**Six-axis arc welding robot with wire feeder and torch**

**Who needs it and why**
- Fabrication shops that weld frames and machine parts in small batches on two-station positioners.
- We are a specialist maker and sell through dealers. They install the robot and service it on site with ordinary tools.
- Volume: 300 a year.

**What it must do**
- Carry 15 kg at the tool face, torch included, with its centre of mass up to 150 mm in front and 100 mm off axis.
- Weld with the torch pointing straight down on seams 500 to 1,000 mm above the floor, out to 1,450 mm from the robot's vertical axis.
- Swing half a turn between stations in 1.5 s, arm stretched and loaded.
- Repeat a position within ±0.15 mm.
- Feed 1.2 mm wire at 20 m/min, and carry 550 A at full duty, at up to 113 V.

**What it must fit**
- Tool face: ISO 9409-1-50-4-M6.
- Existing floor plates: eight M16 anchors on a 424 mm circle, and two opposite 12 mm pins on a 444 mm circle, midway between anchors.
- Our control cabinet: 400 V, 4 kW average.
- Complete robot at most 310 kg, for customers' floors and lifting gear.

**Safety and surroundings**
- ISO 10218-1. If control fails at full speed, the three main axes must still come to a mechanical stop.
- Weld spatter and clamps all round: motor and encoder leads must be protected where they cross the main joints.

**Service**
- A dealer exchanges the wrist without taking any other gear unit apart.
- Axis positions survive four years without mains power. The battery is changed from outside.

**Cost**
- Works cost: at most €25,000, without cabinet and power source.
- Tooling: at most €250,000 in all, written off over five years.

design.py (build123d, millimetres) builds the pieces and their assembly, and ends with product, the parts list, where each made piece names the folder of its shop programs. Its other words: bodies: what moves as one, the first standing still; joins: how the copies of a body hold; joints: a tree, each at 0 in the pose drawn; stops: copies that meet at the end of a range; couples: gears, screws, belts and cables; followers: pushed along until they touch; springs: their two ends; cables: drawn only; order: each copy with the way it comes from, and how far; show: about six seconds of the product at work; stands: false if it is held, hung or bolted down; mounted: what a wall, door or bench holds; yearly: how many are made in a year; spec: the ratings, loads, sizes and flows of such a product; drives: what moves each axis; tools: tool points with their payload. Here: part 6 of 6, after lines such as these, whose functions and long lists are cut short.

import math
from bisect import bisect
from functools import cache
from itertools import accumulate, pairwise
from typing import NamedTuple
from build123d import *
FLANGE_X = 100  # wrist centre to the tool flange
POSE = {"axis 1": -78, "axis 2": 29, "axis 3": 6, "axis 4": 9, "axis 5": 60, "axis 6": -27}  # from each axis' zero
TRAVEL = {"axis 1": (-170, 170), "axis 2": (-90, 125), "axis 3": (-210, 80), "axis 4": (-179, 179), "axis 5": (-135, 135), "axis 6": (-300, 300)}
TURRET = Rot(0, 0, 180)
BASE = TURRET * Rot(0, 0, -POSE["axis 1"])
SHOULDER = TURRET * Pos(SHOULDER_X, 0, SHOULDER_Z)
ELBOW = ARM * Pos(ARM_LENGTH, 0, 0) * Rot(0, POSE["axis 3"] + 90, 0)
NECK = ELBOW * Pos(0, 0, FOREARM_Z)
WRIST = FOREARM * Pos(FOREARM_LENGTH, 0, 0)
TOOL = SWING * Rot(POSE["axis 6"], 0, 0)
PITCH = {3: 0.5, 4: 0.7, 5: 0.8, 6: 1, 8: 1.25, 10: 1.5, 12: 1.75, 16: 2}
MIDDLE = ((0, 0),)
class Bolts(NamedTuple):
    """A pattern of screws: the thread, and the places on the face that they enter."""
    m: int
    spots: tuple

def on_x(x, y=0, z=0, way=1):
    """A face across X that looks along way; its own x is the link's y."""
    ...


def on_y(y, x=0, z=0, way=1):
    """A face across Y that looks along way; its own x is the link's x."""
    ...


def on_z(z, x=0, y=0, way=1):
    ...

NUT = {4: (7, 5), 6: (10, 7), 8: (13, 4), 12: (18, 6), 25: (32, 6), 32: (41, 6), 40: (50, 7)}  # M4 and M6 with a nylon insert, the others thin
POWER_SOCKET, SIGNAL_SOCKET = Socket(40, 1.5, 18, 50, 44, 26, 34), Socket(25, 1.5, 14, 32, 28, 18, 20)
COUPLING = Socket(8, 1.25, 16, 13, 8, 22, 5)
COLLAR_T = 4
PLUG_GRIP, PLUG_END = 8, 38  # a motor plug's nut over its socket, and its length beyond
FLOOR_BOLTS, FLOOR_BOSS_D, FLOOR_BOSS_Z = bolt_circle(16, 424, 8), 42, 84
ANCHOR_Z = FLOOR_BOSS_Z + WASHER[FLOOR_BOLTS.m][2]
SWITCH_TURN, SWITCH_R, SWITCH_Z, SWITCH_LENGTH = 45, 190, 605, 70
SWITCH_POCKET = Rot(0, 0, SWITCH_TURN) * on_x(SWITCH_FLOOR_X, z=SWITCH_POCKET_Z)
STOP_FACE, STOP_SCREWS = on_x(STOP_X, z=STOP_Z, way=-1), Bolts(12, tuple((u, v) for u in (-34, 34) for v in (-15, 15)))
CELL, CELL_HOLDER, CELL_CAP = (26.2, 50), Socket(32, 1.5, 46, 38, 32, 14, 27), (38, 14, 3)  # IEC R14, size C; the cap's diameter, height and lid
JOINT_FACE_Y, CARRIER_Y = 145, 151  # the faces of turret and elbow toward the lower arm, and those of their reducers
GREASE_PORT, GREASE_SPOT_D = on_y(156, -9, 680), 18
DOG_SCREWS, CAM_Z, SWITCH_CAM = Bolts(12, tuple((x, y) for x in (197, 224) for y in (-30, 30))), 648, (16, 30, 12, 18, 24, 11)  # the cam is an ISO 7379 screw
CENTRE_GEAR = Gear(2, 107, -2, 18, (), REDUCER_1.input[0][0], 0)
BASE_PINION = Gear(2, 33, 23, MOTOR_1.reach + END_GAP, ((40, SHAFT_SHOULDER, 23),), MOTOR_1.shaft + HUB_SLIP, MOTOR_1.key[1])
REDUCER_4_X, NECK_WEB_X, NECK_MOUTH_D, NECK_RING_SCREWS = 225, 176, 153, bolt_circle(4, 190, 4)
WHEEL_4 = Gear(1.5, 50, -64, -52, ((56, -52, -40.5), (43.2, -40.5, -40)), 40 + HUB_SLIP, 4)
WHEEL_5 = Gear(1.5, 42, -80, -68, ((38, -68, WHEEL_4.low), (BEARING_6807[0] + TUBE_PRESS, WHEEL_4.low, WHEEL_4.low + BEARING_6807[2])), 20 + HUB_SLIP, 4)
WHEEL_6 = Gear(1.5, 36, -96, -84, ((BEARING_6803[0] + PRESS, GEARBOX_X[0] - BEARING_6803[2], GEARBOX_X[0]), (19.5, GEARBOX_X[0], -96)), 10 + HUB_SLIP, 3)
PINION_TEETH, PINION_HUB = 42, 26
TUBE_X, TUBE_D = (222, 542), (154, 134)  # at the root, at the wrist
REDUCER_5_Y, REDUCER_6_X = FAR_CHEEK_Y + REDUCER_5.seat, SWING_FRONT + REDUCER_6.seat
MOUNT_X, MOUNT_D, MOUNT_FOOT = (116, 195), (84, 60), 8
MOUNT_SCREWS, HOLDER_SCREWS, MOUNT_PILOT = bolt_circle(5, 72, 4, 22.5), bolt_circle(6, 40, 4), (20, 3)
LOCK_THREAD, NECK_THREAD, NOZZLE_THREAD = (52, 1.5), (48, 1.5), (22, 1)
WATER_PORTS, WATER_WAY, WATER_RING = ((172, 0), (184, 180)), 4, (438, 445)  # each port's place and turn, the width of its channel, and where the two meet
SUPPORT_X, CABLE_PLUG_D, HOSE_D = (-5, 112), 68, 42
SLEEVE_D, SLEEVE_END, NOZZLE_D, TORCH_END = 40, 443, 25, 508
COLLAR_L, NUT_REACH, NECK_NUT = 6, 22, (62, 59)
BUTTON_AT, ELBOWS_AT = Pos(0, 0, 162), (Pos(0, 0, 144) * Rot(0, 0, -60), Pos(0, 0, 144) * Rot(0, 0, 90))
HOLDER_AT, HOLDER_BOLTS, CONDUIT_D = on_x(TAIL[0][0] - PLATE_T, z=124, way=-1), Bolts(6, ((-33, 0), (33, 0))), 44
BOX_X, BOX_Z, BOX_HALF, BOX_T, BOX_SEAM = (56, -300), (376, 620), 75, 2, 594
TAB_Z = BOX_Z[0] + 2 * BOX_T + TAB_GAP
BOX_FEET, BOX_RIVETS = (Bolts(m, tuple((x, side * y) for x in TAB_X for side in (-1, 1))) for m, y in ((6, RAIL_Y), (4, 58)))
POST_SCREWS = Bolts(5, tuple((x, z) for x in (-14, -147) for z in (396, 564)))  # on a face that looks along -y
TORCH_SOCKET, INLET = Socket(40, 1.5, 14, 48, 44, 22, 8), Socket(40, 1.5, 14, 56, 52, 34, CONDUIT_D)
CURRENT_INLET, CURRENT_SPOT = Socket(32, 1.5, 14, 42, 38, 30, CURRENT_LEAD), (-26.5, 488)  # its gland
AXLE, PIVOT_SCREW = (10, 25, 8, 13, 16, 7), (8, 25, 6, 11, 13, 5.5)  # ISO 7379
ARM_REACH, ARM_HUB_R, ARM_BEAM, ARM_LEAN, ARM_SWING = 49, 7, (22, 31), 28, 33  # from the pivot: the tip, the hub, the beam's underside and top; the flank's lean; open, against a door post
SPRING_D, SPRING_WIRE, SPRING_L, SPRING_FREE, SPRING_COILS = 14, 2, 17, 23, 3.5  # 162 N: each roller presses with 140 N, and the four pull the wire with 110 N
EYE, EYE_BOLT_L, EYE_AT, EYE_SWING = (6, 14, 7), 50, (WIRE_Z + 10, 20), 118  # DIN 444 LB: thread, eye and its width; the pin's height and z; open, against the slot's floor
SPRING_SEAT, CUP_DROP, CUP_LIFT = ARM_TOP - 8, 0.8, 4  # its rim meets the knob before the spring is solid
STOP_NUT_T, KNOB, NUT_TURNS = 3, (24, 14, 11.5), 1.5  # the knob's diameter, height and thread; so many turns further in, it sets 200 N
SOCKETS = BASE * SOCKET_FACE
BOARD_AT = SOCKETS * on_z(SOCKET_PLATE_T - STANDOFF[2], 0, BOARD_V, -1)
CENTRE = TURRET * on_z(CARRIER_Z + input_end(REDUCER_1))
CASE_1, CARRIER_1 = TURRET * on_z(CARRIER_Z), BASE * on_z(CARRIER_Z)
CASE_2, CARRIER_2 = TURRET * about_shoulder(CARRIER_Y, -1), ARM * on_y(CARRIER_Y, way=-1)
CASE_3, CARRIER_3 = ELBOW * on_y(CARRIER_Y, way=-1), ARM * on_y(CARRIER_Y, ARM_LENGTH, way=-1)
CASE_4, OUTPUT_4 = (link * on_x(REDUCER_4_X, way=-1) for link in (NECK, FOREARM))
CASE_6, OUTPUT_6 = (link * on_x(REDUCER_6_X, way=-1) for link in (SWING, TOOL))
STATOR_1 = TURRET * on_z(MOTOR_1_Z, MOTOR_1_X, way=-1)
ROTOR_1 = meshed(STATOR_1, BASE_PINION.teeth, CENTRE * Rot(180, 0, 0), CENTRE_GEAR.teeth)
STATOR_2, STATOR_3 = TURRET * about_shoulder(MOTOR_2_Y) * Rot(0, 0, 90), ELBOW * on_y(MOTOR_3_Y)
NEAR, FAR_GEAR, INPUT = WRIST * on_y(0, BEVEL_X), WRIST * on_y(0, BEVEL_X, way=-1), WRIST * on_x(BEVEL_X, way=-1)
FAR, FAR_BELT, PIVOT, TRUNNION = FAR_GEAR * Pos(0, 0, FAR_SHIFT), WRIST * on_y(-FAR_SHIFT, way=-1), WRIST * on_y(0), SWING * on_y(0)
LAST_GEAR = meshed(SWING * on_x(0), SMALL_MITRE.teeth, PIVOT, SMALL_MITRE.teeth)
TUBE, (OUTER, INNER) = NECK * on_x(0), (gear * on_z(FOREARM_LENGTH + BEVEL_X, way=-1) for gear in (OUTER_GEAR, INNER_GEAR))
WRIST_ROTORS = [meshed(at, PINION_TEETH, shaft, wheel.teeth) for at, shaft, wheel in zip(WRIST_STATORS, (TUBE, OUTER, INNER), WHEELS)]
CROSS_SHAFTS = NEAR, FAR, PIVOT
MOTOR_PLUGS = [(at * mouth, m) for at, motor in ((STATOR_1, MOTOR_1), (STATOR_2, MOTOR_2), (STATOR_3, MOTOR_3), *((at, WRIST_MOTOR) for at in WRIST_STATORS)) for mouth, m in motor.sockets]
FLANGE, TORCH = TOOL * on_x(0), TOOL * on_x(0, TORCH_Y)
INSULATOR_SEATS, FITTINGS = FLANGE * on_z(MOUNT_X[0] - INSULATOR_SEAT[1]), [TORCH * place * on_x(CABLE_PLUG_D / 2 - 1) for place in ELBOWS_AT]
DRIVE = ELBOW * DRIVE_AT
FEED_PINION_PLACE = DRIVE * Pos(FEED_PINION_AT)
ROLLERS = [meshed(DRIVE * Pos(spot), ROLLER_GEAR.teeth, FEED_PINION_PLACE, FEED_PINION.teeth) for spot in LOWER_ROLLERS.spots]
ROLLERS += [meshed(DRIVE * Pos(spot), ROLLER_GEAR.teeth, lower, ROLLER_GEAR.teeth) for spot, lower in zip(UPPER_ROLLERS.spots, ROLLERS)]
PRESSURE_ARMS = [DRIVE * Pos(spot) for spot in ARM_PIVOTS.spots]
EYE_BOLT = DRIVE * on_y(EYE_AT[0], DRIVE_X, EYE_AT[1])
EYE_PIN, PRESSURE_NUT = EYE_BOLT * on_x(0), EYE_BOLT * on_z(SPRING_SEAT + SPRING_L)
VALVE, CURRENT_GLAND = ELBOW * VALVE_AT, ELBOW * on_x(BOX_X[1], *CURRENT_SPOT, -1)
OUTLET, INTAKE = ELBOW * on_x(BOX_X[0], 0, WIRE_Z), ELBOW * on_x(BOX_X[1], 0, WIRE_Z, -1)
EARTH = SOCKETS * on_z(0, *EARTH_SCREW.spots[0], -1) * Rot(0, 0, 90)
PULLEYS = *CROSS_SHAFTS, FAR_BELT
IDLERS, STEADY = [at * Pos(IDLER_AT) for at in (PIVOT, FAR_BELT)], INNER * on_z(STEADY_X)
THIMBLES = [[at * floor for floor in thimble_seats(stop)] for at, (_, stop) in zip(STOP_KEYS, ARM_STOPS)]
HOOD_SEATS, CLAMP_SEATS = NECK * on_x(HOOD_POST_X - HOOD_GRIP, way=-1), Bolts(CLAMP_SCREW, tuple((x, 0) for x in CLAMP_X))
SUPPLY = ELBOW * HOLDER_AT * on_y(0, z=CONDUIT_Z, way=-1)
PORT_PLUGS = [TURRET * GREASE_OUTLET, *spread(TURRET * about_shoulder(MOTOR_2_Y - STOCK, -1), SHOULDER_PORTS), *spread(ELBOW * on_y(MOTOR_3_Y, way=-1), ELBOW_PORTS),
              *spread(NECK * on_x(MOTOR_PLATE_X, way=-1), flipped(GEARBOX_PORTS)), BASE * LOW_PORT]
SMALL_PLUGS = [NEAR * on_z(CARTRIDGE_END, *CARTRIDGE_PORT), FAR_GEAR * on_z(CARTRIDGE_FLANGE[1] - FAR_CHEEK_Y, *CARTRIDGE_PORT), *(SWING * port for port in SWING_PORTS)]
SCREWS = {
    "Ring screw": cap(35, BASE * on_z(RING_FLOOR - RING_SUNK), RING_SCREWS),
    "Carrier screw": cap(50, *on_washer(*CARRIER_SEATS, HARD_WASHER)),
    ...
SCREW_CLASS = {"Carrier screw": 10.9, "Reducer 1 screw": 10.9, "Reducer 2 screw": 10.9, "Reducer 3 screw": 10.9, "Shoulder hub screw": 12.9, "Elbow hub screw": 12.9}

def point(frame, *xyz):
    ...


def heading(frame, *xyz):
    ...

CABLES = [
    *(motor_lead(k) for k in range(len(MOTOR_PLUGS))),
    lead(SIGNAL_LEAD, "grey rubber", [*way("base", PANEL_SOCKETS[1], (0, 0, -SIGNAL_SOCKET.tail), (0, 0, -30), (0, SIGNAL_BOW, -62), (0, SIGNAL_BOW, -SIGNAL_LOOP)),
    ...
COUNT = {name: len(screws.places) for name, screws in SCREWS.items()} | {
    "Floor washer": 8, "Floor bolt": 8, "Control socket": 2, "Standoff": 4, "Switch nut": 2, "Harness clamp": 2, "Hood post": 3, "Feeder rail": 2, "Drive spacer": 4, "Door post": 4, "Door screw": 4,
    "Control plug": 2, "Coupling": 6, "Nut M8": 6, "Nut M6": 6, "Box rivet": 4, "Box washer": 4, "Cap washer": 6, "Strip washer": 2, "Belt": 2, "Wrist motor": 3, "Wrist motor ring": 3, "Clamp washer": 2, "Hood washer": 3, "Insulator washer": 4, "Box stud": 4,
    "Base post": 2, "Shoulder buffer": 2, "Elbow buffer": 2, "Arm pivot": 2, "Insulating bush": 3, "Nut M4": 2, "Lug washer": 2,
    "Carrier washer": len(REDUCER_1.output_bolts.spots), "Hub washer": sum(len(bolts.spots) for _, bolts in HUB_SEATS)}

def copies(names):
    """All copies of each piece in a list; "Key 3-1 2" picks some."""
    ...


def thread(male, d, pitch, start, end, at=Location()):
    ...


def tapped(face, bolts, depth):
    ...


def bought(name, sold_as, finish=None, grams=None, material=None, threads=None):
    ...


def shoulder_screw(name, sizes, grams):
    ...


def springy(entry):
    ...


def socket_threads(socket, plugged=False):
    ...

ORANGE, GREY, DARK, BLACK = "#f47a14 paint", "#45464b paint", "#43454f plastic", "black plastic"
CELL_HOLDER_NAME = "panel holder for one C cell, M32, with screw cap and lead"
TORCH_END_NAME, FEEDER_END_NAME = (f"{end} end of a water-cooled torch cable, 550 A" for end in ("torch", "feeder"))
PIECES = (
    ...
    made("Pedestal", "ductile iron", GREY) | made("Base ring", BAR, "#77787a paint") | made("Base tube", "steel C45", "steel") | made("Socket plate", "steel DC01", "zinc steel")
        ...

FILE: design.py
    | shoulder_screw("Switch cam", SWITCH_CAM, 99) | shoulder_screw("Roller axle", AXLE, 29) | shoulder_screw("Arm pivot", PIVOT_SCREW, 17)
    | bought("Switch nut", "ISO4035 M12x1") | bought("Nut M8", "ISO4035 M8") | bought("Nut M6", "ISO7040 M6") | bought("Earth nut", "ISO7040 M6")
    | {f"Nut M{m}": bought("nut", f"lock nut M{m}x1.5, DIN 46319", "nickel", m / 1.5, "brass", [thread(False, m, 1.5, 0, NUT[m][1])])["nut"] for m in (25, 32, 40)}
    | bought("Eye bolt", f"swing bolt DIN 444 LB M6 x {EYE_BOLT_L}", "zinc steel", 16, "steel", [thread(True, EYE[0], PITCH[EYE[0]], EYE_BOLT_L, EYE[1] - 2)])
    | bought("Pressure nut", "fluted knob 24 x 14, polyamide, with blind M6 insert", BLACK, 9, "PA6", [thread(False, EYE[0], PITCH[EYE[0]], 0, KNOB[2])]) | bought("Stop nut", "ISO4035 M6")
    | bought("Box washer", "wide washer 6.4 x 18 x 1.6, ISO 7093", "zinc steel", 2.8, "steel") | bought("Box rivet", f"RIVET {BOX_RIVETS.m}x{TAB_Z - BOX_Z[0]:g}", "aluminium")
    | bought("Cap washer", "ISO7089 M5", "stainless steel") | bought("Strip washer", "ISO7089 M6", "stainless steel")
    | bought("Door screw", "knurled thumb screw DIN 464 M5 x 12", "zinc steel", 16, "steel", [thread(True, POST_SCREWS.m, PITCH[POST_SCREWS.m], 0, -12)])
    | bought("Carrier washer", "hardened washer 13 x 20 x 2, ISO 7092, 380 HV", "blackened steel", 2.8, "steel")
    | bought("Hub washer", "hardened washer 10.5 x 18 x 1.6, ISO 7092, 380 HV", "blackened steel", 2.1, "steel")
    | {name: {"bought": f"{screws.standard} M{screws.m}x{screws.length} {SCREW_CLASS.get(name, '')}".strip(), "finish": screws.finish} for name, screws in SCREWS.items()}
    # electrics and welding equipment
    | bought("Power socket", "panel socket M40, 36 poles, 630 V 25 A, keyed", "nickel", 190, "zinc", socket_threads(POWER_SOCKET))
    | bought("Signal socket", "panel socket M25, 19 poles, 60 V 4 A, keyed", "nickel", 55, "zinc", socket_threads(SIGNAL_SOCKET))
    | bought("Control socket", "panel socket M25, 7 poles, 60 V 4 A, keyed", "nickel", 55, "zinc", socket_threads(SIGNAL_SOCKET, True))
    | bought("Supply socket", "panel socket M25, 19 poles, 60 V 4 A, keyed", "nickel", 55, "zinc", socket_threads(SIGNAL_SOCKET, True))
    | bought("Supply plug", "cable plug M28, 19 poles, keyed", BLACK, 70, "PA6", [thread(False, SIGNAL_SOCKET.nose, 1.5, COLLAR_T + 2, SIGNAL_SOCKET.reach)])
    | bought("Power plug", "motor plug M23, 8 poles, 630 V 28 A, keyed", "nickel", 90, "zinc", [thread(False, 23, 1, -PLUG_GRIP, 0)])
    | bought("Small plug", "encoder plug M17, 12 poles, 60 V 3 A, keyed", "nickel", 45, "zinc", [thread(False, 17, 1, -PLUG_GRIP, 0)])
    | bought("Control plug", "cable plug M28, 7 poles, keyed", BLACK, 70, "PA6", [thread(False, SIGNAL_SOCKET.nose, 1.5, COLLAR_T + 2, SIGNAL_SOCKET.reach)])
    | bought("Earth terminal", "bare ring terminal 6 mm2, M6", "tin", 2.1, "copper, tinned")
    | bought("Current lug", "tubular cable lug 150 mm2, M10", "tin", 76, "copper, tinned") | bought("Current gland", "cable gland M32 for 23 mm cable", BLACK, 28, "PA6", socket_threads(CURRENT_INLET))
    | bought("Cell holder", CELL_HOLDER_NAME, BLACK, 24, "PA6", socket_threads(CELL_HOLDER, True))
    | bought("Cell cap", CELL_HOLDER_NAME, BLACK, 6, "PA6", [thread(False, CELL_HOLDER.nose, 1.5, COLLAR_T + 1, CELL_HOLDER.reach)])
    | bought("Backup cell", "primary lithium thionyl chloride cell ER26500, size C, 3.6 V 8.5 Ah", "green", 53, "steel") | bought("Ceramic tube", "alumina tube 18 x 16 x 55", "white", 11, "ceramic")
    | bought("Reference switch", "inductive sensor M12x1, 24 V, 4 mm", "nickel", 30, "brass", [thread(True, 12, 1, 0, -SWITCH_LENGTH)])
    | bought("Collision mount", "torch mount with collision switch, 24 V", BLACK, 750, "aluminium", tapped(on_z(MOUNT_X[1]), HOLDER_SCREWS, 13))
    | bought("Gas diffuser", "gas diffuser M8, for M6 tips", "brass", 21, "brass", [thread(True, 8, 1.25, 0, -10), *tapped(on_z(20), Bolts(6, MIDDLE), 10)])
    | bought("Contact tip", "contact tip M6 x 32, CuCrZr, for 1.2 mm wire", "copper", 11, "copper", [thread(True, 6, 1, 0, -8)])
    | bought("Torch plug", TORCH_END_NAME, DARK, 450, "PA6", [t for place in ELBOWS_AT for t in tapped(place * on_x(CABLE_PLUG_D / 2 - 1), Bolts(8, MIDDLE), 9)])
    | bought("Lock nut", TORCH_END_NAME, "#b8323a plastic", 50, "PA6", [thread(False, *LOCK_THREAD, COLLAR_L, NUT_REACH)]) | bought("Torch support", TORCH_END_NAME, DARK, 140, "rubber")
    | bought("Inch button", TORCH_END_NAME, "#f0562a plastic", 2, "PA6") | bought("Hose clip", TORCH_END_NAME, "#f0562a plastic", 2, "PA6")
    | bought("Air elbow", "hose elbow M8", "brass", 17, "brass", [thread(True, 8, 1.25, 0, -7)])
    | bought("Sensing plug", "angled single-pole plug M8, 60 V", "nickel", 17, "brass", [thread(True, 8, 1.25, 0, -7)])
    | bought("Feeder plug", FEEDER_END_NAME, BLACK, 480, "PA6", [thread(False, TORCH_SOCKET.nose, 1.5, COLLAR_T + 2, TORCH_SOCKET.reach)]) | bought("Feeder support", FEEDER_END_NAME, BLACK, 140, "rubber")
    | bought("Torch socket", "central torch socket, 550 A, in an insulating flange, with a 22 mm clamping stem and wire guide", "brass", 480, "brass", socket_threads(TORCH_SOCKET, True))
    | bought("Supply gland", "wire conduit inlet M40, for a 4 mm liner", BLACK, 50, "PA6", socket_threads(INLET)) | bought("Wire liner", "wire liner 4 x 2, PTFE, cut to length", "white plastic", 3.4, "PTFE")
    | bought("Coupling", "bulkhead hose nipple M8, bore 5", "brass", 12, "brass", socket_threads(COUPLING))
    | bought("Blue hose end", "quick coupling for 5 mm hose", "#2a62b5 plastic", 6, "PA6") | bought("Red hose end", "quick coupling for 5 mm hose", "#b8222c plastic", 6, "PA6")
    | bought("Air cap", "dust cap for a hose nipple", "#f0562a plastic", 3, "PA6") | bought("Dust cap", "dust cap for a hose nipple", "#b8222c plastic", 3, "PA6")
    | bought("Blue dust cap", "dust cap for a hose nipple", "#1d3a70 plastic", 3, "PA6") | springy(bought("Loop tie", "cable tie 9 x 360, nylon, 780 N", BLACK, 5, "PA6"))
    | bought("Tape", "cloth tape, 40 wide", "yellow plastic", 3, "PVC") | bought("Gas valve", "solenoid valve 2/2, 24 V 6 W, for shielding gas", BLACK, 130, "brass")
    | bought("Conduit holder", "clamp block for 44 mm conduit", "#8d9099 plastic", 85, "PA6") | bought("Supply coupling", "multi-coupling for wire, current, gas and coolant, with a 19-pole insert", BLACK, 900, "PA6"))

BODIES = {body: copies(names) for body, names in {
    "base": "Pedestal",
    "turret": "Turret, Reducer 1 case, Reducer 1 ring, Reducer 1 screw, Base seal, Motor 1, Motor 1 encoder, Motor 1 screw, Motor ring-1 2, Power plug-1 2, Small plug-1 2, Stop dog, Dog screw, Switch cam, "
              "Grease plug, Sealing ring, Reducer 2 case, Reducer 2 ring, Reducer 2 screw, Motor 2, Motor 2 screw, Shoulder motor cover, Shoulder cover screw, Port plug-1 2 3, "
              "Tie bracket-2 3, Tie bracket screw-1 2 3 4, Base tie-2, Arm tie-1",
    "centre gear": "Centre gear, Centre gear screw, Reducer 1 input",
    "rotor 1": "Motor 1 shaft, Base pinion, Base pinion washer, Base pinion screw",
    "rotor 2": "Motor 2 shaft, Nose ring-1, Reducer 2 input",
    "lower arm": "Lower arm, Reducer 2 carrier, Shoulder tube, Shoulder hub screw, Reducer 3 carrier, Elbow tube, Elbow hub screw, Hub washer, Stop screw, Shoulder cap, Elbow cap, Cap washer, Cap screw, Shoulder panel, "
                 "Elbow panel, Panel screw, Harness clamp, Clamp screw, Clamp washer, Arm tie-3 4, Shoulder stop, Elbow stop, Elbow stop screw, Shoulder buffer, Elbow buffer, Hub dowel-2 3",
    "rotor 3": "Motor 3 shaft, Nose ring-2, Reducer 3 input",
    "elbow": "Elbow housing, Reducer 3 case, Reducer 3 ring, Reducer 3 screw, Motor 3, Motor 3 screw, Motor ring-3, Power plug-3 4 5 6, Small plug-3 4 5 6, Elbow motor cover, Elbow cover screw, "
             "Port plug-4 5 6 7, Tie bracket-4, Tie bracket screw-5 6, Arm tie-2, "
             "Motor plate, Motor plate screw, Wrist motor, Wrist motor ring, Wrist motor screw, Hood post, Motor hood, Hood screw, Hood washer, Tube bearing outer, Tube seal, Wheel 6 bearing outer, Reducer 4 case, Reducer 4 ring, "
             "Reducer 4 screw, Neck ring, Neck ring screw, Feeder plate, Feeder plate screw, Feeder rail, Rail screw, Feeder box, Box screw, Feeder door, Door screw, Drive plate, Drive spacer, Door post, "
             "Box stud, Drive rod, Wire guide, Guide screw, Centre guide, Centre guide screw, Eye pin, Arm pivot, Roller axle-1 2, Roller washer-1 2, Motor insulator, Insulating bush, "
             "Socket clamp, Socket clamp screw, Lug screw, Lug washer, Current lug, Current gland, Nut M32-2, Nut M4, "
             "Feed motor, Feed motor screw, Gas valve, Valve screw, Torch socket, Feeder plug, Feeder support, Supply gland, Nut M40-2 3, "
             "Control socket, Nut M25-2 3 4, Control plug, Coupling, Nut M8, Blue hose end, Red hose end, Air cap, Dust cap, Tape, Conduit holder, Supply coupling, Holder bolt, Nut M6, "
             "Supply bracket, Supply bolt, Supply socket, Supply plug, Wire liner, Box rivet, Box washer, Blue dust cap, Loop tie",
    **{f"rotor {k + 3}": f"Wrist motor shaft-{k}, Pinion {k + 3}, Pinion washer-{k}, Pinion {k + 3} screw" for k in (1, 2, 3)},
    "drive tube": "Drive tube, Wheel 4, Key 4-1 2, Reducer 4 input, Tube bearing inner, Outer seal, Wheel 5 bearing outer",
    "forearm": "Forearm tube, Reducer 4 output, Forearm screw, Wrist housing, Wrist screw, Input cartridge, Input cartridge screw, Input seal, Bearing 6804 outer, Near cartridge, Near cartridge screw, Far cartridge, "
               "Far cartridge screw, Cross seal-1 2, Bearing 6900 outer-2 3 4 5, Belt, Reducer 5 case, Reducer 5 screw, Trunnion bearing outer, Wrist cover, Wrist strip, Strip washer, Strip screw, Wrist cover screw, Gauge lid, Gauge plug, "
               "Belt cover, Belt cover screw, Small dowel-1, Dowel-1, Small grease plug-1 2, Near eccentric, Far eccentric, Near idler screw, Far idler screw, Idler inner-1 2",
    "near idler": "Idler outer-1",
    "far idler": "Idler outer-2",
    "outer shaft": "Outer shaft, Front shaft, Steady bearing outer, Inner seal-1 2, Wheel 5, Wheel 5 bearing inner, Hollow mitre gear, Key 4-3 4, Bearing 6804 inner, Bearing 6900 outer-1",
    "inner shaft": "Inner shaft, Steady bearing inner, Wheel 6, Wheel 6 bearing inner, Mitre gear-1, Key 3-1 2, Bearing 6900 inner-1",
    "near shaft": "Cross shaft-1, Mitre gear-2, Pulley-1, Circlip 10-1, Key 3-3 4, Bearing 6900 inner-2 3",
    "far shaft": "Cross shaft-2, Large mitre gear, Pulley-2, Circlip 10-2, Key 3-5 6, Bearing 6900 inner-4 5",
    "pivot shaft": "Cross shaft-3, Mitre gear-3, Pulley-3, Circlip 10-3, Key 3-7 8, Bearing 6900 inner-6 7",
    "input 5": "Reducer 5 input, Pulley-4, Circlip 10-4",
    "wrist": "Swing body, Trunnion, Trunnion screw, Trunnion bearing inner, Cross seal-3, Bearing 6900 outer-6 7, Reducer 5 output, Reducer 6 case, Reducer 6 ring, Reducer 6 screw, Small dowel-2, Small grease plug-3 4",
    "input 6": "Reducer 6 input, Mitre gear-4",
    "flange": "Tool flange, Reducer 6 output, Flange screw, Dowel-2 3 4 5 6 7, Insulating flange, Insulator screw, Insulator washer, Collision mount, Mount screw, Torch holder, Holder screw, Torch body, Torch screw, Current tube, "
              "Water jacket, Ceramic tube, Nozzle holder, Neck sleeve, Neck nut, Gas diffuser, Contact tip, Gas nozzle, Torch plug, Lock nut, Torch support, Inch button, Hose clip, Air elbow, Sensing plug",
    "feed pinion": "Feed motor shaft, Feed pinion, Pinion washer-4, Feed pinion screw",
    "rear arm": "Rear pressure arm, Roller axle-3, Roller washer-3",
    "front arm": "Front pressure arm, Roller axle-4, Roller washer-4",
    "eye bolt": "Eye bolt, Stop nut",
    "pressure washer": "Pressure washer, Pressure spring",
    "pressure nut": "Pressure nut",
    **{f"roller {k}": f"Roller gear-{k}, Feed roller-{k}, Key 4-{k + 4}" for k in (1, 2, 3, 4)},
}.items()}


def joined(kind, *pairs):
    """Each pair: a piece, and those that are joined to it."""
    return [[copies(first)[0], other, kind] for first, others in pairs for other in copies(others)]


JOINS = joined(
    "press", ("Socket plate", "Standoff"), ("Feeder box", "Box stud"), ("Pedestal", "Grommet"), ("Turret", "Base seal"), ("Elbow housing", "Tube bearing outer, Tube seal"),
    ("Drive tube", "Reducer 4 input, Tube bearing inner, Outer seal"), ("Wheel 5", "Wheel 5 bearing inner"), ("Wheel 6", "Wheel 6 bearing inner"), ("Outer shaft", "Front shaft, Inner seal-1"),
    ("Front shaft", "Hollow mitre gear, Bearing 6804 inner, Steady bearing outer, Inner seal-2"), ("Inner shaft", "Mitre gear-1, Bearing 6900 inner-1"), ("Input cartridge", "Input seal"),
    ("Near cartridge", "Bearing 6900 outer-2 3, Cross seal-1"), ("Far cartridge", "Bearing 6900 outer-4 5, Cross seal-2"),
    ("Cross shaft-1", "Mitre gear-2, Bearing 6900 inner-2 3"), ("Cross shaft-2", "Large mitre gear, Bearing 6900 inner-4 5"), ("Cross shaft-3", "Mitre gear-3, Bearing 6900 inner-6 7"),
    ("Trunnion", "Trunnion bearing inner, Bearing 6900 outer-6 7, Cross seal-3"), ("Wrist housing", "Trunnion bearing outer"),
    ("Near eccentric", "Idler inner-1"), ("Far eccentric", "Idler inner-2"), ("Centre guide", "Eye pin"), ("Supply gland", "Wire liner"), ("Base ring", "Hub dowel-1"), ("Lower arm", "Hub dowel-2 3"),
    ("Swing body", "Small dowel-2"), ("Forearm tube", "Small dowel-1, Dowel-1"), ("Tool flange", "Dowel-2 3"),
    ("Collision mount", "Dowel-4 5"), ("Torch holder", "Dowel-6 7"))
JOINS += joined("press", ("Coupling-1", "Blue hose end"), ("Coupling-2", "Red hose end"), ("Coupling-3", "Air cap"))  # the hose ends latch on their nipples with balls
JOINS += joined("glue", ("Reducer 2 carrier", "Shoulder tube"), ("Reducer 3 carrier", "Elbow tube"), ("Inner shaft", "Steady bearing inner"), ("Drive tube", "Wheel 4"), ("Reducer 6 input", "Mitre gear-4"),
                ("Wheel 4", "Wheel 5 bearing outer"), ("Motor plate", "Wheel 6 bearing outer"), ("Input cartridge", "Bearing 6804 outer"), ("Hollow mitre gear", "Bearing 6900 outer-1"),
                ("Shoulder stop", "Shoulder buffer"), ("Elbow stop", "Elbow buffer"), ("Water jacket", "Torch body, Ceramic tube"), ("Ceramic tube", "Nozzle holder"))
JOINS += joined("solder", ("Current tube", "Water jacket"))  # silver braze, by torch
JOINS += joined("clamp", ("Conduit holder", "Supply coupling"), ("Socket clamp", "Torch socket"))
JOINS += joined("snap", ("Reducer 5 input", "Circlip 10-4"), *((f"Cross shaft-{k}", f"Circlip 10-{k}") for k in (1, 2, 3)))
JOINS += joined("tie", ("Tie bracket-1", "Base tie-1"), ("Tie bracket-2", "Base tie-2"), ("Tie bracket-3", "Arm tie-1"), ("Tie bracket-4", "Arm tie-2"),
                ("Harness clamp-1", "Arm tie-3"), ("Harness clamp-2", "Arm tie-4"))


def hinge(name, on, at, moves=None, **more):
    return {"name": name, "type": "hinge", "on": on, "moves": moves or name, "at": tuple(at.position), "axis": tuple(heading(at, 0, 0, 1)), **more}

def axis(name, on, moves, at):
    return hinge(name, on, at, moves, range=[end - POSE[name] for end in TRAVEL[name]])


JOINTS = [
    axis("axis 1", "base", "turret", CASE_1), axis("axis 2", "turret", "lower arm", SHOULDER * on_y(CARRIER_Y)), axis("axis 3", "lower arm", "elbow", ELBOW * on_y(CARRIER_Y)),
    axis("axis 4", "elbow", "forearm", NECK * on_x(REDUCER_4_X)), axis("axis 5", "forearm", "wrist", PIVOT), axis("axis 6", "wrist", "flange", FLANGE * on_z(REDUCER_6_X)),
    hinge("centre gear", "turret", CENTRE), hinge("rotor 1", "turret", ROTOR_1), hinge("rotor 2", "turret", STATOR_2), hinge("rotor 3", "elbow", STATOR_3),
    *(hinge(f"rotor {k + 4}", "elbow", at) for k, at in enumerate(WRIST_ROTORS)), hinge("drive tube", "elbow", TUBE),
    hinge("outer shaft", "forearm", OUTER * on_z(TUBE_X[1])), hinge("inner shaft", "forearm", INNER * on_z(TUBE_X[1])), hinge("near shaft", "forearm", NEAR), hinge("far shaft", "forearm", FAR),
    hinge("input 5", "forearm", FAR_BELT), hinge("pivot shaft", "wrist", PIVOT), hinge("input 6", "wrist", LAST_GEAR),
    *(hinge(name, "forearm", at) for name, at in zip(("near idler", "far idler"), IDLERS)),
    hinge("wire feed", "elbow", FEED_PINION_PLACE, "feed pinion"),
    hinge("eye bolt", "elbow", EYE_PIN, range=[0, EYE_SWING], holds_by=copies("Pressure washer, Front pressure arm")),
    hinge("pressure washer", "eye bolt", EYE_BOLT * on_z(SPRING_SEAT), range=[-CUP_DROP, CUP_LIFT]) | {"type": "slide"},
    hinge("pressure nut", "eye bolt", PRESSURE_NUT, range=[-360 * NUT_TURNS, 360 * math.ceil((EYE_BOLT_L - SPRING_SEAT - SPRING_L) / PITCH[EYE[0]])], after={"eye bolt": EYE_SWING},
          holds_by=copies("Pressure nut, Pressure spring")) | {"type": "screw", "pitch": PITCH[EYE[0]], "comes_out": True},
    *(hinge(name, "elbow", at, range=ends, after={"eye bolt": EYE_SWING}, holds_by="hand") for name, at, ends in zip(("rear arm", "front arm"), PRESSURE_ARMS, ([0, ARM_SWING], [-ARM_SWING, 0]))),
    *(hinge(f"roller {k + 1}", on, at) for k, (on, at) in enumerate(zip(("elbow", "elbow", "rear arm", "front arm"), ROLLERS)))]


def couple(follows, drive, ratio, between, **more):
    return {"follows": follows, "drive": drive, **({"ratio": ratio} if ratio else {}), "between": copies(between), **more}


# Each reducer's input follows its axis, and the motors follow through the gears, shafts and belts.
COUPLES = [
    couple("centre gear", "axis 1", 36.75, "Reducer 1 input, Reducer 1 carrier", unit=True), couple("rotor 1", "centre gear", CENTRE_GEAR.teeth / BASE_PINION.teeth, "Base pinion, Centre gear"),
    couple("rotor 2", "axis 2", 121, "Reducer 2 input, Reducer 2 carrier", unit=True), couple("rotor 3", "axis 3", -121, "Reducer 3 input, Reducer 3 carrier", unit=True),
    couple("drive tube", "axis 4", -50, "Reducer 4 input, Reducer 4 output", unit=True), couple("rotor 4", "drive tube", -WHEEL_4.teeth / PINION_TEETH, "Pinion 4, Wheel 4"),
    couple("input 5", "axis 5", 50, "Reducer 5 input, Reducer 5 output", unit=True), couple("far shaft", "input 5", None, "Pulley-2 4", belt="Belt-2"),
    couple("outer shaft", "far shaft", 1, "Hollow mitre gear, Large mitre gear"), couple("rotor 5", "outer shaft", -WHEEL_5.teeth / PINION_TEETH, "Pinion 5, Wheel 5"),
    couple("input 6", "axis 6", -50, "Reducer 6 input, Reducer 6 output", unit=True), couple("pivot shaft", "input 6", -1, "Mitre gear-3 4"),
    couple("near shaft", "pivot shaft", None, "Pulley-1 3", belt="Belt-1"), couple("inner shaft", "near shaft", 1, "Mitre gear-1 2"),
    couple("rotor 6", "inner shaft", -WHEEL_6.teeth / PINION_TEETH, "Pinion 6, Wheel 6"),
    *(couple(f"roller {k}", "wire feed", -1, f"Roller gear-{k}, Feed pinion") for k in (1, 2)), *(couple(f"roller {k + 2}", f"roller {k}", -1, f"Roller gear-{k + 2} {k}") for k in (1, 2))]


def drive(joint, by, rated, peak, speed, **more):
    return {"joint": joint, "by": copies(by), "rated": rated, "peak": peak, "speed": speed, "brake": True, **more}


DRIVES = [drive("axis 1", "Motor 1, Motor 1 shaft", 1176, 2940, 184), drive("axis 2", "Motor 2, Motor 2 shaft", 1380, 3450, 184), drive("axis 3", "Motor 3, Motor 3 shaft", 740, 1850, 177),
          drive("axis 4", "Wrist motor-1, Wrist motor shaft-1", 70, 210, 497), drive("axis 5", "Wrist motor-2, Wrist motor shaft-2", 51, 127, 540, **{"with": "axis 4"}),
          drive("axis 6", "Wrist motor-3, Wrist motor shaft-3", 33, 73, 528, **{"with": "axis 5"}), drive("wire feed", "Feed motor, Feed motor shaft", 1.8, 5, 1560, brake=False)]


# ---------------------------------------------------------------- order of assembly
def put(names, frame=Location(), travel=60, toward=1):
    """The pieces come along the z of frame, from the side toward."""
    return {"put": [names] if names[0] == "@" else copies(names), "from": tuple(heading(frame, 0, 0, toward)), "travel": travel}


def led(names, frame, *moves):
    return {"put": [names] if names[0] == "@" else copies(names), "path": [tuple(point(frame, *move) - frame.position) for move in moves]}


def screw(name, travel=None):
    return put(name, SCREWS[name].places[0], travel or SCREWS[name].length + 40)


def group(name, *steps):
    return {"group": name, "steps": list(steps)}


def rings(name, k=""):
    return f"{name} inner{k}, {name} outer{k}"


def keyed(names, shaft):
    return put(names, shaft * Rot(0, 90, 0), 20)


def cross_shaft(k, housing, gear, *first):
    """A cartridge with its seal, bearings, shaft and gear."""
    at = CROSS_SHAFTS[k - 1]
    return group(housing, put(housing), *first, put(f"Cross seal-{k}", at, 30, -1), put(rings("Bearing 6900", f"-{2 * k}"), at, 30, -1), put(f"Cross shaft-{k}", at),
                 put(rings("Bearing 6900", f"-{2 * k + 1}"), at, 30), keyed(f"Key 3-{2 * k + 1} {2 * k + 2}", at), put(gear, at, 30, -1))


def motor_group(name, case, ring, at, *more):
    return group(name, put(case), put(ring, at), *more)


def pinion(name, washer, at):
    return put(name, at, 80), put(washer, at), screw(f"{name} screw")


def belt_set(name, *pulleys):
    """The endless belt is laid slack round its pulleys, and the three slide on together; "wound" is the nearest word"""
    return group(name, *(put(f"Pulley-{k}", PULLEYS[k - 1]) for k in pulleys), {"put": [f"Belt-{pulleys[0]}"], "in_place": "wound"})


def idler(side, k):
    """Goes in with its throw away from the belt, and is turned until the belt has its tension."""
    at = IDLERS[k - 1]
    return group(f"{side} idler", put(f"{side} eccentric"), put(rings("Idler", f"-{k}"), at, 30)), put(f"@{side} idler", at), screw(f"{side} idler screw")


def stop_set(joint, seats):
    """A stop key gets its two thimbles, and goes into its pocket."""
    return group(f"{joint} stop", put(f"{joint} stop"), *(put(f"{joint} buffer-{k + 1}", at, 20) for k, at in enumerate(seats))), put(f"@{joint} stop", CASE_2)


def hub_screws(joint):
    """Each goes in on its washer."""
    name, washers, first = f"{joint} hub screw", copies("Hub washer"), COUNT["Shoulder hub screw"]
    return screw(name, 130) | {"put": washers[:first] if joint == "Shoulder" else washers[first:]}, screw(name, 130)


def tied(names):
    return {"put": copies(names), "in_place": "tied"}


def anchored(k, spot):
    """The anchor goes in from the side, under the turret."""
    return (led(f"Floor {name}-{k}", BASE, (0, 0, lift), (*spot, 0)) for name, lift in (("washer", 20), ("bolt", ANCHOR_Z + 10)))


def plugged(k, travel=30):
    place, m = MOTOR_PLUGS[k]
    return put(f"{'Power' if m == 23 else 'Small'} plug-{sum(size == m for _, size in MOTOR_PLUGS[:k + 1])}", place, travel)


ORDER = [
    # The pedestal hangs in a turn-over stand with its foot open, until the robot is finished. The two are shipped, moved and anchored as one.
    put("Pedestal"), group("base ring", put("Base ring"), put("Hub dowel-1")), put("@base ring"), screw("Ring screw"), put("Port ring"), put("Port plug-8", PORT_PLUGS[7]),
    put("Stop block", BASE * STOP_FACE), screw("Stop block screw"), put("Base buffer-1", BASE * on_y(0)), put("Base buffer-2", BASE * on_y(0), toward=-1), put("Grommet", BASE * SWITCH_POCKET),
    group("switch", put("Switch bracket"), put("Switch nut-1"), put("Reference switch", travel=100), put("Switch nut-2", toward=-1)), put("@switch", BASE * SWITCH_POCKET), screw("Bracket screw"),
    # the turret, on its bench
    group("turret", put("Turret"), put("Base seal", travel=140, toward=-1),
          group("reducer 1", put("Reducer 1 case, Reducer 1 carrier, Reducer 1 input"), put("Reducer 1 ring"), put("Centre gear"), screw("Centre gear screw")),
          put("@reducer 1", travel=130, toward=-1), screw("Reducer 1 screw"), put("Stop dog", toward=-1), screw("Dog screw", 140),
          put("Switch cam", toward=-1), put("Sealing ring", TURRET * GREASE_PORT), screw("Grease plug"), put("Port plug-1", PORT_PLUGS[0]), put("Port plug-2 3", PORT_PLUGS[1], 230),
          led("Tie bracket-2", TURRET, (0, 0, 60), (-130, 0, 0), (0, 0, 400)), put("Tie bracket screw-1 2", travel=450),
          motor_group("motor 1", "Motor 1, Motor 1 encoder, Motor 1 shaft", "Motor ring-1", STATOR_1, *pinion("Base pinion", "Base pinion washer", STATOR_1), plugged(0), plugged(1)),
          put("@motor 1", travel=520), screw("Motor 1 screw", 450),
          group("reducer 2", put("Reducer 2 case, Reducer 2 carrier, Reducer 2 input"), put("Reducer 2 ring", CASE_2), put("Shoulder tube", CASE_2, 120)),
          put("@reducer 2", CASE_2, 330, -1), screw("Reducer 2 screw"),
          motor_group("motor 2", "Motor 2, Motor 2 shaft", "Motor ring-2", STATOR_2, put("Nose ring-1", STATOR_2, 20)), put("@motor 2", CASE_2, 290), screw("Motor 2 screw", 260), plugged(2, 90), plugged(3, 90),
          put("Tie bracket-3", CASE_2), put("Tie bracket screw-3 4", CASE_2)),
    put("@turret", travel=80), put("Carrier washer", travel=600, toward=-1), screw("Carrier screw", 640), group("base tube", put("Base tube"), put("Base tube ring", travel=200)), put("@base tube", travel=780, toward=-1), screw("Base tube screw", 600),
    put("Base post", travel=620, toward=-1), put("Tie bracket-1", travel=320, toward=-1), screw("Post screw", 320),
    group("lower arm", put("Lower arm"), put("Hub dowel-2 3", CASE_2), *stop_set("Shoulder", THIMBLES[0]), screw("Stop screw"), *stop_set("Elbow", THIMBLES[1]), screw("Elbow stop screw")),
    put("@lower arm", CASE_2, toward=-1), *hub_screws("Shoulder"),
    # the wrist housing with its shafts, on its bench
    group("wrist", put("Wrist housing"),
          group("long shafts", put("Front shaft"), put("Inner seal-2", INPUT, 20, -1), group("input", put("Input cartridge"), put("Input seal", INPUT, 20), put(rings("Bearing 6804"), INPUT, 30, -1)),
                put("@input", INPUT, 50, -1), keyed("Key 4-4", OUTER), put("Hollow mitre gear", INPUT, 40, -1),
                group("inner shaft", put("Inner shaft"), put(rings("Steady bearing"), INPUT, 370)), put("@inner shaft", INPUT, 370), put("Outer shaft", INPUT, 390), put("Inner seal-1", INPUT, 40),
                put(rings("Bearing 6900", "-1"), INPUT, 30, -1), led("Key 3-2", INNER, (3, 0, 0), (0, 0, 30)), put("Mitre gear-1", INPUT, 30, -1), keyed("Key 4-3", OUTER), keyed("Key 3-1", INNER)),
          put("@long shafts", INPUT), screw("Input cartridge screw", 680),
          cross_shaft(1, "Near cartridge", "Mitre gear-2"), put("@Near cartridge", NEAR, 80), screw("Near cartridge screw"), put("Small grease plug-1", NEAR),
          cross_shaft(2, "Far cartridge", "Large mitre gear"), put("@Far cartridge", FAR, 80), screw("Far cartridge screw"), put("Small grease plug-2", FAR)),
    # the elbow with forearm and wrist, on its bench
    group("elbow", put("Elbow housing"),
          group("reducer 3", put("Reducer 3 case, Reducer 3 carrier, Reducer 3 input"), put("Reducer 3 ring", CASE_3), put("Elbow tube", CASE_3, 120)),
          put("@reducer 3", CASE_3, 280, -1), screw("Reducer 3 screw"), put("Port plug-4 5", CASE_3, 220),
          motor_group("motor 3", "Motor 3, Motor 3 shaft", "Motor ring-3", STATOR_3, put("Nose ring-2", STATOR_3, 20)), put("@motor 3", CASE_3, 280), screw("Motor 3 screw", 250), plugged(4, 110), plugged(5, 110),
          put("Tie bracket-4", CASE_3), put("Tie bracket screw-5 6", CASE_3),
          group("reducer 4", put("Reducer 4 case, Reducer 4 output, Reducer 4 input"), put("Reducer 4 ring", CASE_4),
                group("drive tube", put("Drive tube"), put("Outer seal", TUBE, 30, -1), keyed("Key 4-2", TUBE)), put("@drive tube", CASE_4)),
          put("Tube seal", TUBE, 170, -1), put("@reducer 4", TUBE, 320), screw("Reducer 4 screw"), put("Neck ring", TUBE), screw("Neck ring screw"),
          put(rings("Tube bearing"), TUBE, 170, -1), led("Key 4-1", TUBE, (10, 0, 0), (0, 0, -160)), put("Wheel 4", TUBE, 170, -1),
          group("wheel 5", put("Wheel 5"), put(rings("Wheel 5 bearing"), TUBE, 30)), put("@wheel 5", TUBE, 140, -1),
          group("motor plate", put("Motor plate"), group("wheel 6", put("Wheel 6"), put(rings("Wheel 6 bearing"), TUBE, 30, -1)), put("@wheel 6", TUBE, 30), put("Port plug-6 7", TUBE, toward=-1)),
          put("@motor plate", TUBE, 110, -1), screw("Motor plate screw", 120),
          group("forearm", put("Forearm tube"), put("Small dowel-1", TUBE, toward=-1), put("Dowel-1", TUBE)), put("@forearm", TUBE), screw("Forearm screw", 360),
          put("@wrist", TUBE, 700), screw("Wrist screw", 260),
          group("swing body", put("Swing body"), put("Small dowel-2", FAR), put("Small grease plug-3", SMALL_PLUGS[2]), put("Small grease plug-4", SMALL_PLUGS[3])), put("@swing body", WRIST * on_x(0), 140),
          put("Reducer 5 case, Reducer 5 output, Reducer 5 input", FAR), screw("Reducer 5 screw"),
          cross_shaft(3, "Trunnion", "Mitre gear-3", put(rings("Trunnion bearing"), PIVOT, 30)), put("@Trunnion", PIVOT, 80), screw("Trunnion screw"),
          group("reducer 6", put("Reducer 6 case, Reducer 6 output, Reducer 6 input"), put("Reducer 6 ring", CASE_6), put("Mitre gear-4", CASE_6)),
          put("@reducer 6", FLANGE, 80), screw("Reducer 6 screw"),
          group("tool flange", put("Tool flange"), put("Dowel-2", FLANGE, toward=-1), put("Dowel-3", FLANGE)), put("@tool flange", FLANGE), screw("Flange screw"),
          belt_set("near belt", 1, 3), put("@near belt", NEAR), put("Circlip 10-1 3", NEAR, 30), *idler("Near", 1),
          belt_set("far belt", 2, 4), put("@far belt", FAR), put("Circlip 10-2 4", FAR, 30), *idler("Far", 2),
          put("Wrist cover", NEAR), put("Wrist strip, Gauge lid", NEAR), put("Strip washer", NEAR), screw("Strip screw"), screw("Wrist cover screw"), screw("Gauge plug"),
          put("Belt cover", FAR), screw("Belt cover screw", 80),
          *(step for k in (1, 2, 3) for step in (motor_group(f"motor {k + 3}", f"Wrist motor-{k}, Wrist motor shaft-{k}", f"Wrist motor ring-{k}", TUBE, *pinion(f"Pinion {k + 3}", f"Pinion washer-{k}", TUBE),
                                                             plugged(2 * k + 4), plugged(2 * k + 5)), put(f"@motor {k + 3}", TUBE, 240, -1))),
          screw("Wrist motor screw", 200), put("Hood post", TUBE, 200, -1)),
    put("@elbow", CASE_3, 80), *hub_screws("Elbow"),
    # The harness comes made up and tested. It is drawn in from the base, one plug at a time beside the other leads, and tied; then the covers close over it.
    # Its motor plugs are listed with their motors above, but go on only now
    tied("Base tie-1 2, Arm tie-1 2"),
    group("sockets", put("Socket plate"), put("Standoff", SOCKETS), put("Power socket, Signal socket, Cell holder", SOCKETS, 80), put("Nut M40-1, Nut M25-1, Nut M32-1", SOCKETS, toward=-1),
          put("Battery board", BOARD_AT), screw("Board screw"), screw("Earth screw"), put("Earth terminal", EARTH, 30), put("Earth nut", EARTH, 30)),
    put("@sockets", SOCKETS, 80), screw("Socket plate screw"), put("Serrated washer", SOCKETS), screw("Bond screw"), put("Backup cell", SOCKETS, 80), put("Cell cap", SOCKETS),
    group("shoulder panel", put("Shoulder panel"), put("Harness clamp-1", CASE_2), tied("Arm tie-3"), put("Clamp washer-1", CASE_2, toward=-1), put("Clamp screw-1", CASE_2, toward=-1)), put("@shoulder panel", CASE_2, 90, -1),
    group("elbow panel", put("Elbow panel"), put("Harness clamp-2", CASE_2), tied("Arm tie-4"), put("Clamp washer-2", CASE_2, toward=-1), put("Clamp screw-2", CASE_2, toward=-1)), put("@elbow panel", CASE_2, 90, -1), screw("Panel screw"),
    put("Shoulder cap, Elbow cap", CASE_2, 100, -1), put("Cap washer", CASE_2, 90, -1), screw("Cap screw", 90), put("Shoulder motor cover", CASE_2), screw("Shoulder cover screw", 90), put("Elbow motor cover", CASE_3), screw("Elbow cover screw"),
    # the wire feeder
    group("feeder plate", put("Feeder plate"), put("Feeder rail", ELBOW), screw("Rail screw")), put("@feeder plate", ELBOW), screw("Feeder plate screw"),
    group("feeder", put("Feeder box"), put("Box rivet", ELBOW, toward=-1), put("Box stud", DRIVE, toward=-1), put("Control socket, Coupling-1 2 3", OUTLET),
          put("Supply gland, Current gland, Supply socket, Coupling-4 5 6", INTAKE),
          led("Nut M25-2 3, Nut M8-1 2 3", ELBOW, (-25, 0, 0), (0, -180, 0)), led("Nut M40-3, Nut M32-2, Nut M25-4, Nut M8-4 5 6", ELBOW, (25, 0, 0), (0, -180, 0)),
          put("Gas valve", VALVE, 260), screw("Valve screw", 260), put("Nut M4", VALVE, 30, -1),
          group("wire drive", put("Drive plate"), put("Motor insulator", DRIVE, toward=-1), put("Feed motor, Feed motor shaft", DRIVE, toward=-1), put("Insulating bush", DRIVE), screw("Feed motor screw"),
                *pinion("Feed pinion", "Pinion washer-4", DRIVE),
                group("centre guide", put("Centre guide"), put("Eye bolt", EYE_BOLT), put("Eye pin", EYE_PIN)), put("@centre guide", DRIVE), screw("Centre guide screw"),
                put("Wire guide", DRIVE), screw("Guide screw"), put("Rear pressure arm, Front pressure arm", DRIVE), put("Arm pivot", DRIVE),
                *(step for k in (1, 2, 3, 4) for step in (group(f"roller {k}", put(f"Roller gear-{k}"), keyed(f"Key 4-{k + 4}", ROLLERS[k - 1])), put(f"@roller {k}", DRIVE))),
                put("Feed roller-1 2 3 4", DRIVE), put("Roller washer-1 2 3 4", DRIVE), put("Roller axle-1 2 3 4", DRIVE),
                put("Stop nut", EYE_BOLT), put("Pressure washer", EYE_BOLT), put("Pressure spring", EYE_BOLT), put("Pressure nut", EYE_BOLT)),
          put("Drive spacer", DRIVE, 170), screw("Drive rod", 140), put("@wire drive", DRIVE, 180), put("Door post", DRIVE, 110), put("Nut M40-2", DRIVE, 130),
          put("Socket clamp", DRIVE, 110), put("Torch socket", OUTLET, 120), put("Current lug", DRIVE, 80), put("Lug washer", DRIVE, 80),
          screw("Socket clamp screw", 120), screw("Lug screw", 120), put("Wire liner", INTAKE, 220)),
    put("@feeder", ELBOW), led("Box washer", ELBOW, (0, 0, 10), (0, -160, 0)), led("Box screw", ELBOW, (0, 0, 30), (0, -160, 0)), put("Feeder door", ELBOW, 270), put("Door screw", DRIVE),
    put("Feeder plug, Feeder support", OUTLET), put("Control plug, Blue hose end, Red hose end, Air cap", OUTLET, 30), put("Dust cap, Blue dust cap", OUTLET), {"put": ["Tape-1"], "in_place": "wound"},
    # The hood slides on under the finished feeder, and the bracket of the supply hoses follows it.
    put("Motor hood", TUBE, 200, -1), put("Hood washer", HOOD_SEATS), screw("Hood screw"),
    group("supply bracket", put("Supply bracket"), group("holder", put("Supply coupling"), put("Conduit holder", SUPPLY, toward=-1)), put("@holder", ELBOW * HOLDER_AT), screw("Holder bolt"),
          put("Nut M6-1 2", ELBOW * HOLDER_AT, 30, -1)),
    led("@supply bracket", ELBOW, (0, 0, -8), (-120, 0, 0)), screw("Supply bolt"), led("Nut M6-3 4 5 6", ELBOW, (0, 0, -15), (-120, 0, 0)), put("Supply plug", INTAKE, 30), tied("Loop tie"),
    # the torch
    put("Insulating flange", FLANGE), put("Insulator washer", FLANGE), screw("Insulator screw"),
    group("mount", put("Collision mount"), put("Dowel-4", FLANGE, toward=-1), put("Dowel-5", FLANGE)), put("@mount", FLANGE), screw("Mount screw", 120),
    group("torch holder", put("Torch holder"), put("Dowel-6 7", TOOL * on_y(0))), put("@torch holder", FLANGE), screw("Holder screw", 170),
    group("torch", group("neck", put("Current tube"), put("Water jacket", TORCH, 320)), put("@neck", TORCH), put("Torch body", TORCH, 280),
          put("Neck sleeve", TORCH, 130), put("Ceramic tube", TORCH, 80), put("Nozzle holder", TORCH, 80), put("Neck nut", TORCH, 150),
          put("Gas diffuser", TORCH), put("Contact tip", TORCH), put("Gas nozzle", TORCH, 80),
          put("Torch plug, Lock nut, Torch support, Inch button, Hose clip", TORCH, toward=-1), put("Sensing plug", FITTINGS[0]), put("Air elbow", FITTINGS[1])),
    put("@torch", TOOL * on_y(0)), screw("Torch screw", 110),
    # on site
    *(step for k, spot in enumerate(FLOOR_BOLTS.spots) for step in anchored(k + 1, spot))]

product = {
    "name": "Six-axis arc welding robot",
    "yearly": 300,
    "pieces": PIECES,
    "bodies": BODIES,
    "joins": JOINS,
    "joints": JOINTS,
    "couples": COUPLES,
    "drives": DRIVES,
    "stops": [{"joint": joint, "at": at, "between": copies(pair)} for joint, at, pair in (
        ("eye bolt", 0, "Pressure washer, Front pressure arm"), ("eye bolt", EYE_SWING, "Eye bolt, Centre guide"),
        ("pressure washer", -CUP_DROP, "Pressure washer, Stop nut"), ("pressure washer", CUP_LIFT, "Pressure washer, Pressure nut"), ("rear arm", 0, "Rear pressure arm, Drive plate"),
        ("front arm", 0, "Front pressure arm, Drive plate"), ("rear arm", ARM_SWING, "Rear pressure arm, Door post-4"), ("front arm", -ARM_SWING, "Front pressure arm, Door post-2"))],
    "followers": [{"joint": "pressure washer", "between": copies("Pressure washer, Front pressure arm"), "toward": -1}],
    "springs": [{"copy": "Pressure spring-1", "from": ["pressure washer", tuple(point(EYE_BOLT, 0, 0, SPRING_SEAT))], "to": ["pressure nut", tuple(PRESSURE_NUT.position)]}],
    "tools": [{"on": "Tool flange-1", "at": tuple(point(FLANGE, 0, 0, FLANGE_X)), "payload_kg": 15}],
    # Controller and power source stand in cabinets of their own; their cables end at the base's sockets and at the supply coupling.
    # Motor power: six servo stages, 400 V, 25 A peak for motors 1 to 3 and 6 A for 4 to 6 -> power socket -> one lead a motor (orange) -> its power plug, M23.
    # Brakes: 24 V, 1 A each from the controller's brake outputs, on two cores of the same leads; they close when the stop circuit cuts the stages.
    # Encoders and motor temperature: 5 V, 0.9 A and six data pairs -> signal socket -> battery board -> one lead a motor (green) -> its encoder plug, M17.
    # Encoder back-up: 3.6 V, 0.2 mA from the cell in the socket plate -> its lead -> battery board; 8.5 Ah last 4.8 years with the 5 V off.
    # Protective earth: power socket -> green-yellow lead -> earth screw on the zinc-plated socket plate -> bond screw -> pedestal; each motor's case has an earth core in its power lead.
    # Reference switch: 24 V, 10 mA -> signal socket -> a safe input of the controller.
    # Welding current: 550 A from the power source -> 150 mm2 lead in the supply loop -> lug -> socket clamp -> torch socket -> torch cable -> current tube -> tip -> wire;
    # it returns by the work's own cable.
    # It is at 113 V at most. The wire drive's posts, the feeder's rails, the torch body and the insulating flange keep it off the robot, the feed motor and the gas valve.
    # Feeder control: power source and controller -> the supply coupling's insert -> control cable in the loop -> supply plug and socket, 19 poles, and from there four leads:
    # to the feed motor, 42 V 2 A, with its encoder (6 cores); to the gas valve, 24 V 0.25 A (2 cores); and to each control socket (4 cores).
    # Collision switch, inch button and nozzle sensing: 24 V, from the control sockets through the two control leads of the torch cable; the collision switch is in the stop circuit.
    "cables": CABLES,
    "order": ORDER,
    "stands": False,
    "mounted": copies("Pedestal, Floor bolt"),
    "show": [{"move": {"axis 2": -22, "axis 3": -12, "axis 5": -25}, "seconds": 1},
             {"move": {"axis 1": 95, "axis 2": -18, "axis 3": -15, "axis 4": -40, "axis 5": -15, "axis 6": 70}, "seconds": 1.5},
             {"move": {"axis 1": 172, "axis 2": 14, "axis 3": -16, "axis 4": 20, "axis 5": 5, "axis 6": 30}, "seconds": 1.5},
             {"move": {"axis 1": 150, "axis 2": 6, "axis 3": -5, "axis 4": 20, "axis 5": 2, "axis 6": 8, "wire feed": 720}, "seconds": 2, "steady": True}],
    "spec": {"grams": 250000, "volts": 400, "watts": 4000, "mates": [["Tool flange-1", "PCD 50"]],
             "flows": [{"of": "gas", "bar": 0.5, "in": tuple(point(TORCH, 0, 0, SUPPORT_X[1] + 30)), "out": tuple(point(TORCH, 0, 6, TORCH_END - 12)), "bore": 2},
                       {"of": "water", "bar": 4, "bore": 2, **{end: tuple(point(TORCH * Rot(0, 0, turn), 10, 0, port)) for end, (port, turn) in zip(("in", "out"), WATER_PORTS)}}]},
}
